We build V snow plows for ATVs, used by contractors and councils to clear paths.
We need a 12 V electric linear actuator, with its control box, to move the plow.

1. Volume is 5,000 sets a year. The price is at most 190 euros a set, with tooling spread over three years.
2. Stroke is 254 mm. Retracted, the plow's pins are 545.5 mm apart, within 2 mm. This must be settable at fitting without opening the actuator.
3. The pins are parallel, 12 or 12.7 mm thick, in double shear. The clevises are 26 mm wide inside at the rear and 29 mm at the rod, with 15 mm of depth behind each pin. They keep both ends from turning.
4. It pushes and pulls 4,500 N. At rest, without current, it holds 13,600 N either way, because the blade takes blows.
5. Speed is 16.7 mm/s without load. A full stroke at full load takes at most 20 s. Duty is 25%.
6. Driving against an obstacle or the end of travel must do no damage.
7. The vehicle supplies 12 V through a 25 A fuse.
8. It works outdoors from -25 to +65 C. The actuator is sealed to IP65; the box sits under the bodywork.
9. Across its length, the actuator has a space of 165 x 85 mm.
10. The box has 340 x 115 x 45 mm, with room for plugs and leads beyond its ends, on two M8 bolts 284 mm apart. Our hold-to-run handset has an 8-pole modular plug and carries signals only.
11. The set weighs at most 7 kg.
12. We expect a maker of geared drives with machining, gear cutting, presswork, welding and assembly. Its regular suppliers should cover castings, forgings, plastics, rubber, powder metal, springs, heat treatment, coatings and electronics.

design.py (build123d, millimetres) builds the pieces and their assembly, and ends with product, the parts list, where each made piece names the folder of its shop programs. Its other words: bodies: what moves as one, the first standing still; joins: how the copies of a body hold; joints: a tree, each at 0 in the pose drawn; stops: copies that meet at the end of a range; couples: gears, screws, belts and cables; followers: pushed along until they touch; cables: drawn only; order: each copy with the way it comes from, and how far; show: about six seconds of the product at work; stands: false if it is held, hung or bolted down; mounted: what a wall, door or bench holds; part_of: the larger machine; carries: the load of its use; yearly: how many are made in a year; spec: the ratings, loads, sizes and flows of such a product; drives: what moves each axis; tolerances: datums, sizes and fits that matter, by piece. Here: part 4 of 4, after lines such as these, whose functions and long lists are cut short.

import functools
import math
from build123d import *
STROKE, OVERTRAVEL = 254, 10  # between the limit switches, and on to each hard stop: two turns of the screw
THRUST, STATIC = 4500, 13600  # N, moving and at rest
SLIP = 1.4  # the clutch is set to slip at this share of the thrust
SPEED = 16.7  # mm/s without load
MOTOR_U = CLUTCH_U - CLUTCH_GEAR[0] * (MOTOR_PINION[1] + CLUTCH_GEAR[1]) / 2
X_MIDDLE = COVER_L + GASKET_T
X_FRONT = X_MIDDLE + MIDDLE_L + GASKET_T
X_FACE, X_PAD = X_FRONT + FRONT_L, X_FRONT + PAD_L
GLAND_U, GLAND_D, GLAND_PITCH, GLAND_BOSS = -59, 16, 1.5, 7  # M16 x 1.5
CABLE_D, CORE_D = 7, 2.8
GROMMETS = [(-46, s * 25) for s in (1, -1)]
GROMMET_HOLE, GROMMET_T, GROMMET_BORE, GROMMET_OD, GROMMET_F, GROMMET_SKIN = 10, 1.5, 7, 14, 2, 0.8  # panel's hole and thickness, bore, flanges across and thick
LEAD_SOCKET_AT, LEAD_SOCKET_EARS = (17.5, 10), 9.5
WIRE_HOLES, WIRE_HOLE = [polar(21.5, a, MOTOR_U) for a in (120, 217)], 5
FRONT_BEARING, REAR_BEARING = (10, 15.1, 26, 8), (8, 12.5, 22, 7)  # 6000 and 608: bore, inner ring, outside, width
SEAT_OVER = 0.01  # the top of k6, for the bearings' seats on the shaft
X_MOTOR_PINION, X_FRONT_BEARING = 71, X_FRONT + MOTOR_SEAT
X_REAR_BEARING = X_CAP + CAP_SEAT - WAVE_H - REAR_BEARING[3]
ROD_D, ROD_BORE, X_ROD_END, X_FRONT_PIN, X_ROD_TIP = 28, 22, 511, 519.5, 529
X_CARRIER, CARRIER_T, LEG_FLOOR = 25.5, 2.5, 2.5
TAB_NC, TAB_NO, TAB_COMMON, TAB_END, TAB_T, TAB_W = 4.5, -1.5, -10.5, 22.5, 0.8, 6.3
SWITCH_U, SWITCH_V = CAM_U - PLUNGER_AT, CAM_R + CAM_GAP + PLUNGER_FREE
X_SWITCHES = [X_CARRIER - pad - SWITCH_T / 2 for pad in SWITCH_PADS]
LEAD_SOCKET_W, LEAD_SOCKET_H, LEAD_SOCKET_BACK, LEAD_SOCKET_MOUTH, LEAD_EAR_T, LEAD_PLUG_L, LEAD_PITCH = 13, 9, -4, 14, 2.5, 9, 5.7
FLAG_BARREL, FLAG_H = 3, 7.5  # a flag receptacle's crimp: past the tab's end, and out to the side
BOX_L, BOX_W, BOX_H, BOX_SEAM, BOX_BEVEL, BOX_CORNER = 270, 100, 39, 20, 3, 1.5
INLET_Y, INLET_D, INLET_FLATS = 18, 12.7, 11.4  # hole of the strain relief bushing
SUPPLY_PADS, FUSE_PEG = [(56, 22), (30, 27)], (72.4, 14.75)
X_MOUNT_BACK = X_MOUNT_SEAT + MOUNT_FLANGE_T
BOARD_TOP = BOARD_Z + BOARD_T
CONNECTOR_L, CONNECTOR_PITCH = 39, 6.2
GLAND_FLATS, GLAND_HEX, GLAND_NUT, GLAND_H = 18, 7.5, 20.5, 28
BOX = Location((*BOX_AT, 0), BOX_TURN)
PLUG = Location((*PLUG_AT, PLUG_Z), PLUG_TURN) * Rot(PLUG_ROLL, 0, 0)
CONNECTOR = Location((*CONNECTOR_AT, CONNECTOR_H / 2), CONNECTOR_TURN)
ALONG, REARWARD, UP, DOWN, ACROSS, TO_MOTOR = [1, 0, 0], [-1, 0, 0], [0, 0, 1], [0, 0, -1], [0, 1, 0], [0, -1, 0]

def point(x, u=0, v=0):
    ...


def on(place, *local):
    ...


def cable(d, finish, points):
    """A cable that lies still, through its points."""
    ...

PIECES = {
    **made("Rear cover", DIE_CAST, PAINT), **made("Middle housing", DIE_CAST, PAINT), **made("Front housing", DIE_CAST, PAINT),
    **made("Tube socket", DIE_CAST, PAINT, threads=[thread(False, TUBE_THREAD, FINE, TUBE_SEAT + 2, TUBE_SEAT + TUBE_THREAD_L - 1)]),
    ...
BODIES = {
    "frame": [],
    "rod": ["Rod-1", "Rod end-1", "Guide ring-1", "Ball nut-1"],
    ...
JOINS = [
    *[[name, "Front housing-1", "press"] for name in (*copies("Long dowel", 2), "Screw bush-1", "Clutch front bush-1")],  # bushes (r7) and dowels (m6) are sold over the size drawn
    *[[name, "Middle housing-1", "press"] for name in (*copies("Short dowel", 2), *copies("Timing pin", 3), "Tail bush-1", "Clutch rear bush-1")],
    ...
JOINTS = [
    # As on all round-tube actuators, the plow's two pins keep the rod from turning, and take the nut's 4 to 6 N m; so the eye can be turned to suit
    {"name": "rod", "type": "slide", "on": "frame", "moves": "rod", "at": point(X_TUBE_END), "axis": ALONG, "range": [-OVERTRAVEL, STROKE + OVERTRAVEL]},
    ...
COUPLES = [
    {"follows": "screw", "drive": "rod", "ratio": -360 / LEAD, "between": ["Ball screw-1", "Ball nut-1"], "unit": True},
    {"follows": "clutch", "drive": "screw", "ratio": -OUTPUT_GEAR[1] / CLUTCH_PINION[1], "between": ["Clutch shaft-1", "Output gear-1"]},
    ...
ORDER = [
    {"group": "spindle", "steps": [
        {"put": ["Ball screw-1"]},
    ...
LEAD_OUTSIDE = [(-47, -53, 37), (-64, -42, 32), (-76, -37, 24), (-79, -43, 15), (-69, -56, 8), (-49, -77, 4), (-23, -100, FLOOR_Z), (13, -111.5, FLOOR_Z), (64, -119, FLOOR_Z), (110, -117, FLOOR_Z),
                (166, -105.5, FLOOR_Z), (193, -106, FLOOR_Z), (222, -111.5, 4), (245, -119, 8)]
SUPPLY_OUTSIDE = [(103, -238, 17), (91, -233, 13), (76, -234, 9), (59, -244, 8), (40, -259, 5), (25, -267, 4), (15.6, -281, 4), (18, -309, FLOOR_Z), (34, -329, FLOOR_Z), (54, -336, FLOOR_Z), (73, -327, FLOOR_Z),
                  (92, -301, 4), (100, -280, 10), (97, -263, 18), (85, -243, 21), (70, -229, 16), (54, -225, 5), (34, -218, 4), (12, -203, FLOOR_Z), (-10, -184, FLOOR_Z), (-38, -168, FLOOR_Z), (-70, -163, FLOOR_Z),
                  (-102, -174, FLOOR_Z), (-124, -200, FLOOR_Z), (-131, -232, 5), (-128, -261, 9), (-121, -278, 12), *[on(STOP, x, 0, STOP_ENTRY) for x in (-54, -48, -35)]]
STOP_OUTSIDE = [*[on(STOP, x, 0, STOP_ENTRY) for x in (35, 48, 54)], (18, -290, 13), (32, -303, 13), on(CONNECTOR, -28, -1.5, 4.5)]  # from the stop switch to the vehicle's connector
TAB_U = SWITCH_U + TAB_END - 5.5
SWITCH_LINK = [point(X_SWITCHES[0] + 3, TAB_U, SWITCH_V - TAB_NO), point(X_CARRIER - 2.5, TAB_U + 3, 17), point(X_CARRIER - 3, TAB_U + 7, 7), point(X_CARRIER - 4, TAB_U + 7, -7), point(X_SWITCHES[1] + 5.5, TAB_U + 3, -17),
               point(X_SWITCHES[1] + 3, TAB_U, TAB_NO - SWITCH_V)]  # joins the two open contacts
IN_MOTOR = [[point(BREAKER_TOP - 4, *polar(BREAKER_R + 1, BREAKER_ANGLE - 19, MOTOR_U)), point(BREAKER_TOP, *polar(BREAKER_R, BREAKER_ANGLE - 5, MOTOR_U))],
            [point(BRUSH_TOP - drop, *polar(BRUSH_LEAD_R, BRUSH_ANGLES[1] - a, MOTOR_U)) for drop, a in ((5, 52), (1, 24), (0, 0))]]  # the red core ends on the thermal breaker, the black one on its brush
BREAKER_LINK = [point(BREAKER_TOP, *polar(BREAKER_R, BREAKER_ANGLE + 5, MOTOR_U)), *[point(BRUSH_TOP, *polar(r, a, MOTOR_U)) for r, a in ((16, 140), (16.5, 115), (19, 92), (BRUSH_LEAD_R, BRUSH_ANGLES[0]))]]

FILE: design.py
def actuator_cores(k, s, finish):
    """From the gland, with slack, to the lead plug; from its socket to a switch's closed contact; and from the common one, clear of the gears, into the motor."""
    x, hole, grommet = X_SWITCHES[k], WIRE_HOLES[k], GROMMETS[k]
    pole_x, pole_u = X_MIDDLE - LEAD_SOCKET_H / 2, LEAD_SOCKET_AT[0] + s * LEAD_PITCH / 2
    plug_v, socket_v = LEAD_SOCKET_AT[1] - LEAD_SOCKET_MOUTH - LEAD_PLUG_L, LEAD_SOCKET_AT[1] - LEAD_SOCKET_BACK
    over = (X_CARRIER + X_MOUNT_BACK) / 2  # between the carrier and the mount's flange
    slack = [point(at_x, u, v - s * 1.6) for at_x, u, v in ((GLAND_BOSS - 1, GLAND_U, 0), (9.5, GLAND_U + 1, -0.5), (15, -52, -2), (18.5, -42, -6), (over, -30, -11), (over, -18, -6), (over, -8, -10))]
    to_plug = [point(24, -3 - s * 1.5, -17 - s), point(31, 3, -22.5 - s * 1.5), point(35.5, pole_u - 7, plug_v - 8.5 - s * 1.5), point(pole_x, pole_u, plug_v - 1), point(pole_x, pole_u, plug_v + 2.5)]
    from_socket = [point(pole_x, pole_u, socket_v - 2.5), point(pole_x, pole_u, socket_v + 1), point(35.5, pole_u - 7, socket_v + 8.5 + s * 1.5), point(28, -3, 22.5 + s * 2), point(over + 0.5, -15, 14.5 + s * 2.5)]
    to_switch = [point(over - 0.5, -29, 7 + s * 4), point(x / 2 + 10, -39, 2 + s * 7), point(x - 1, -47, s * 11.5), point(x - 2, TAB_U, s * (SWITCH_V - TAB_NC))]
    flag = (SWITCH_U + TAB_END + FLAG_BARREL, s * (SWITCH_V - TAB_COMMON))
    to_motor = [point(x + FLAG_H - 3, *flag), point(x + FLAG_H, *flag), point(X_MIDDLE - GROMMET_F, *grommet), point(X_MIDDLE + 5, *grommet), point(54, -50, s * 23), point(61, -60, s * 20.5), point(70, MOTOR_U, s * 20),
                point(X_FRONT - 3, hole[0] + 2.5, hole[1] + s), point(X_FRONT + 6, *hole), point(X_FACE - 2, *hole), point(X_FACE + 4, *hole)]
    return [cable(CORE_D, finish, points) for points in (slack + to_plug, from_socket + to_switch, to_motor + IN_MOTOR[k])]

def supply_cores(s, pad, finish):
    """Where the sheath ends: to the connector outside, and to the board inside."""
    tag = [on(CONNECTOR, x, -1 - s * 2.2, 3.6) for x in (-24, -17)]
    return [cable(CORE_D, finish, [on(CONNECTOR, -28, -1.5 - s * 1.5, 4.5), *tag, on(CONNECTOR, -9, 0, 2 + s * 1.5), on(CONNECTOR, -2, s * CONNECTOR_PITCH / 2, 0), on(CONNECTOR, 2, s * CONNECTOR_PITCH / 2, 0)]),
            cable(CORE_D + 1.4, "white plastic", tag),  # marker sleeve
            cable(CORE_D, finish, [on(BOX, 14, INLET_Y - s * 1.5, BOX_SEAM), on(BOX, 23, pad[1] - 3, BOX_SEAM + 1), on(BOX, pad[0] - 3, pad[1], BOX_SEAM - 2), on(BOX, *pad, BOARD_TOP)])]


# Supply: the vehicle's battery, 12 V, 25 A at most, through the vehicle's own fuse, the grey connector, the stop switch (it breaks the plus core) and the box's lead to the board's 25 A fuse.
# Rail 12 V: two changeover relays reverse the motor and short it at rest. Coils, suppressor and regulator have a self-resetting 0.5 A fuse of their own.
# Rail 5 V, 20 mA: regulator on the board, for the controller and the shunt's amplifier.
# Motor, 12 A at full thrust and 15 A where the clutch slips: motor socket, white plug (it lies unplugged), lead, gland, lead plug, one limit switch in each core,
# flag receptacles (each reaches its own switch only), thermal breaker, brushes. Plus on the black core extends.
# By the shunt, the controller cuts off after 1 s over 14 A, after 0.2 s over 25 A, and after 25 s of running. Beyond 25% duty the thermal breaker opens.
# A tripped switch shorts the motor through the link and the other switch's diode, which stops the rod within 0.8 mm; its own diode lets the rod back away.
# Handset: hold-to-run buttons at the modular jack; let go, both relays drop and the motor is braked. The load brake is mechanical.
# The handset and the controller's program are no part of this design
CABLES = [
    cable(CABLE_D, "black rubber", [point(GLAND_BOSS - 1, GLAND_U), point(-10, GLAND_U), point(-GLAND_H - 1, GLAND_U), *LEAD_OUTSIDE, on(PLUG, -3, 0, 0), on(PLUG, 2.9, 0, 0)]),
    cable(CABLE_D, "black rubber", [on(BOX, 14, INLET_Y, BOX_SEAM), on(BOX, 4, INLET_Y, BOX_SEAM), on(BOX, -4, INLET_Y, BOX_SEAM), *SUPPLY_OUTSIDE]),
    cable(CABLE_D, "black rubber", STOP_OUTSIDE),
    *actuator_cores(0, 1, "red plastic"), *actuator_cores(1, -1, "black plastic"), cable(CORE_D, "blue plastic", SWITCH_LINK), cable(CORE_D, "red plastic", BREAKER_LINK),
    *supply_cores(1, SUPPLY_PADS[0], "red plastic"), *supply_cores(-1, SUPPLY_PADS[1], "black plastic"),
]

product = {
    "name": "Electric linear actuator with control box",
    "yearly": 5000,
    "pieces": PIECES,
    "bodies": BODIES,
    "joins": JOINS,
    "joints": JOINTS,
    "stops": [{"joint": "rod", "at": -OVERTRAVEL, "between": ["Ball nut-1", "Brake cup-1"]}, {"joint": "rod", "at": STROKE + OVERTRAVEL, "between": ["Ball nut-1", "Tip guide-1"]}],
    "couples": COUPLES,
    "followers": [{"joint": "retract plunger", "between": ["Limit switch plunger-1", "Cam-1"], "toward": 1}, {"joint": "extend plunger", "between": ["Limit switch plunger-2", "Cam-1"], "toward": 1}],
    "drives": [{"joint": "rod", "by": ["Motor magnet-1", "Armature core-1"], "rated": THRUST, "peak": round(SLIP * THRUST), "speed": SPEED, "brake": True}],  # the clutch slips at the peak
    "carries": [{"on": ["Rod end-1"], "newtons": THRUST, "way": REARWARD}],  # the payload is a force along the rod
    "cables": CABLES,
    "order": ORDER,
    "show": [{"move": {"rod": STROKE}, "seconds": 3, "steady": True}, {"move": {"rod": 0}, "seconds": 3, "steady": True}],
    "stands": False,
    "mounted": ["Rear mount-1", "Box base-1"],  # the stop switch lies loose on its leads until it is fitted
    "part_of": "V snow plow for an ATV",
    "spec": {"grams": 6300,
             "volts": 12, "watts": 220, "celsius": [-25, 65], "use": "vehicle, outdoor",  # the most that it draws once started; 25% duty
             "ip": 65,  # the actuator's; the box is open at its two sockets and goes under the bodywork
             "loads": [{"on": "Rod end-1", "newtons": newtons, "way": way, "at": point(X_FRONT_PIN)} for newtons in (THRUST, STATIC) for way in (REARWARD, ALONG)]},
    # h5 on the size drawn lies within k6 on the bearing's bore
    "tolerances": {"Motor shaft": {"features": [{"at": [(bearing[0] + SEAT_OVER) / 2, 0, x + 3], "size": "h5"} for bearing, x in ((FRONT_BEARING, X_FRONT_BEARING), (REAR_BEARING, X_REAR_BEARING))]}},
}
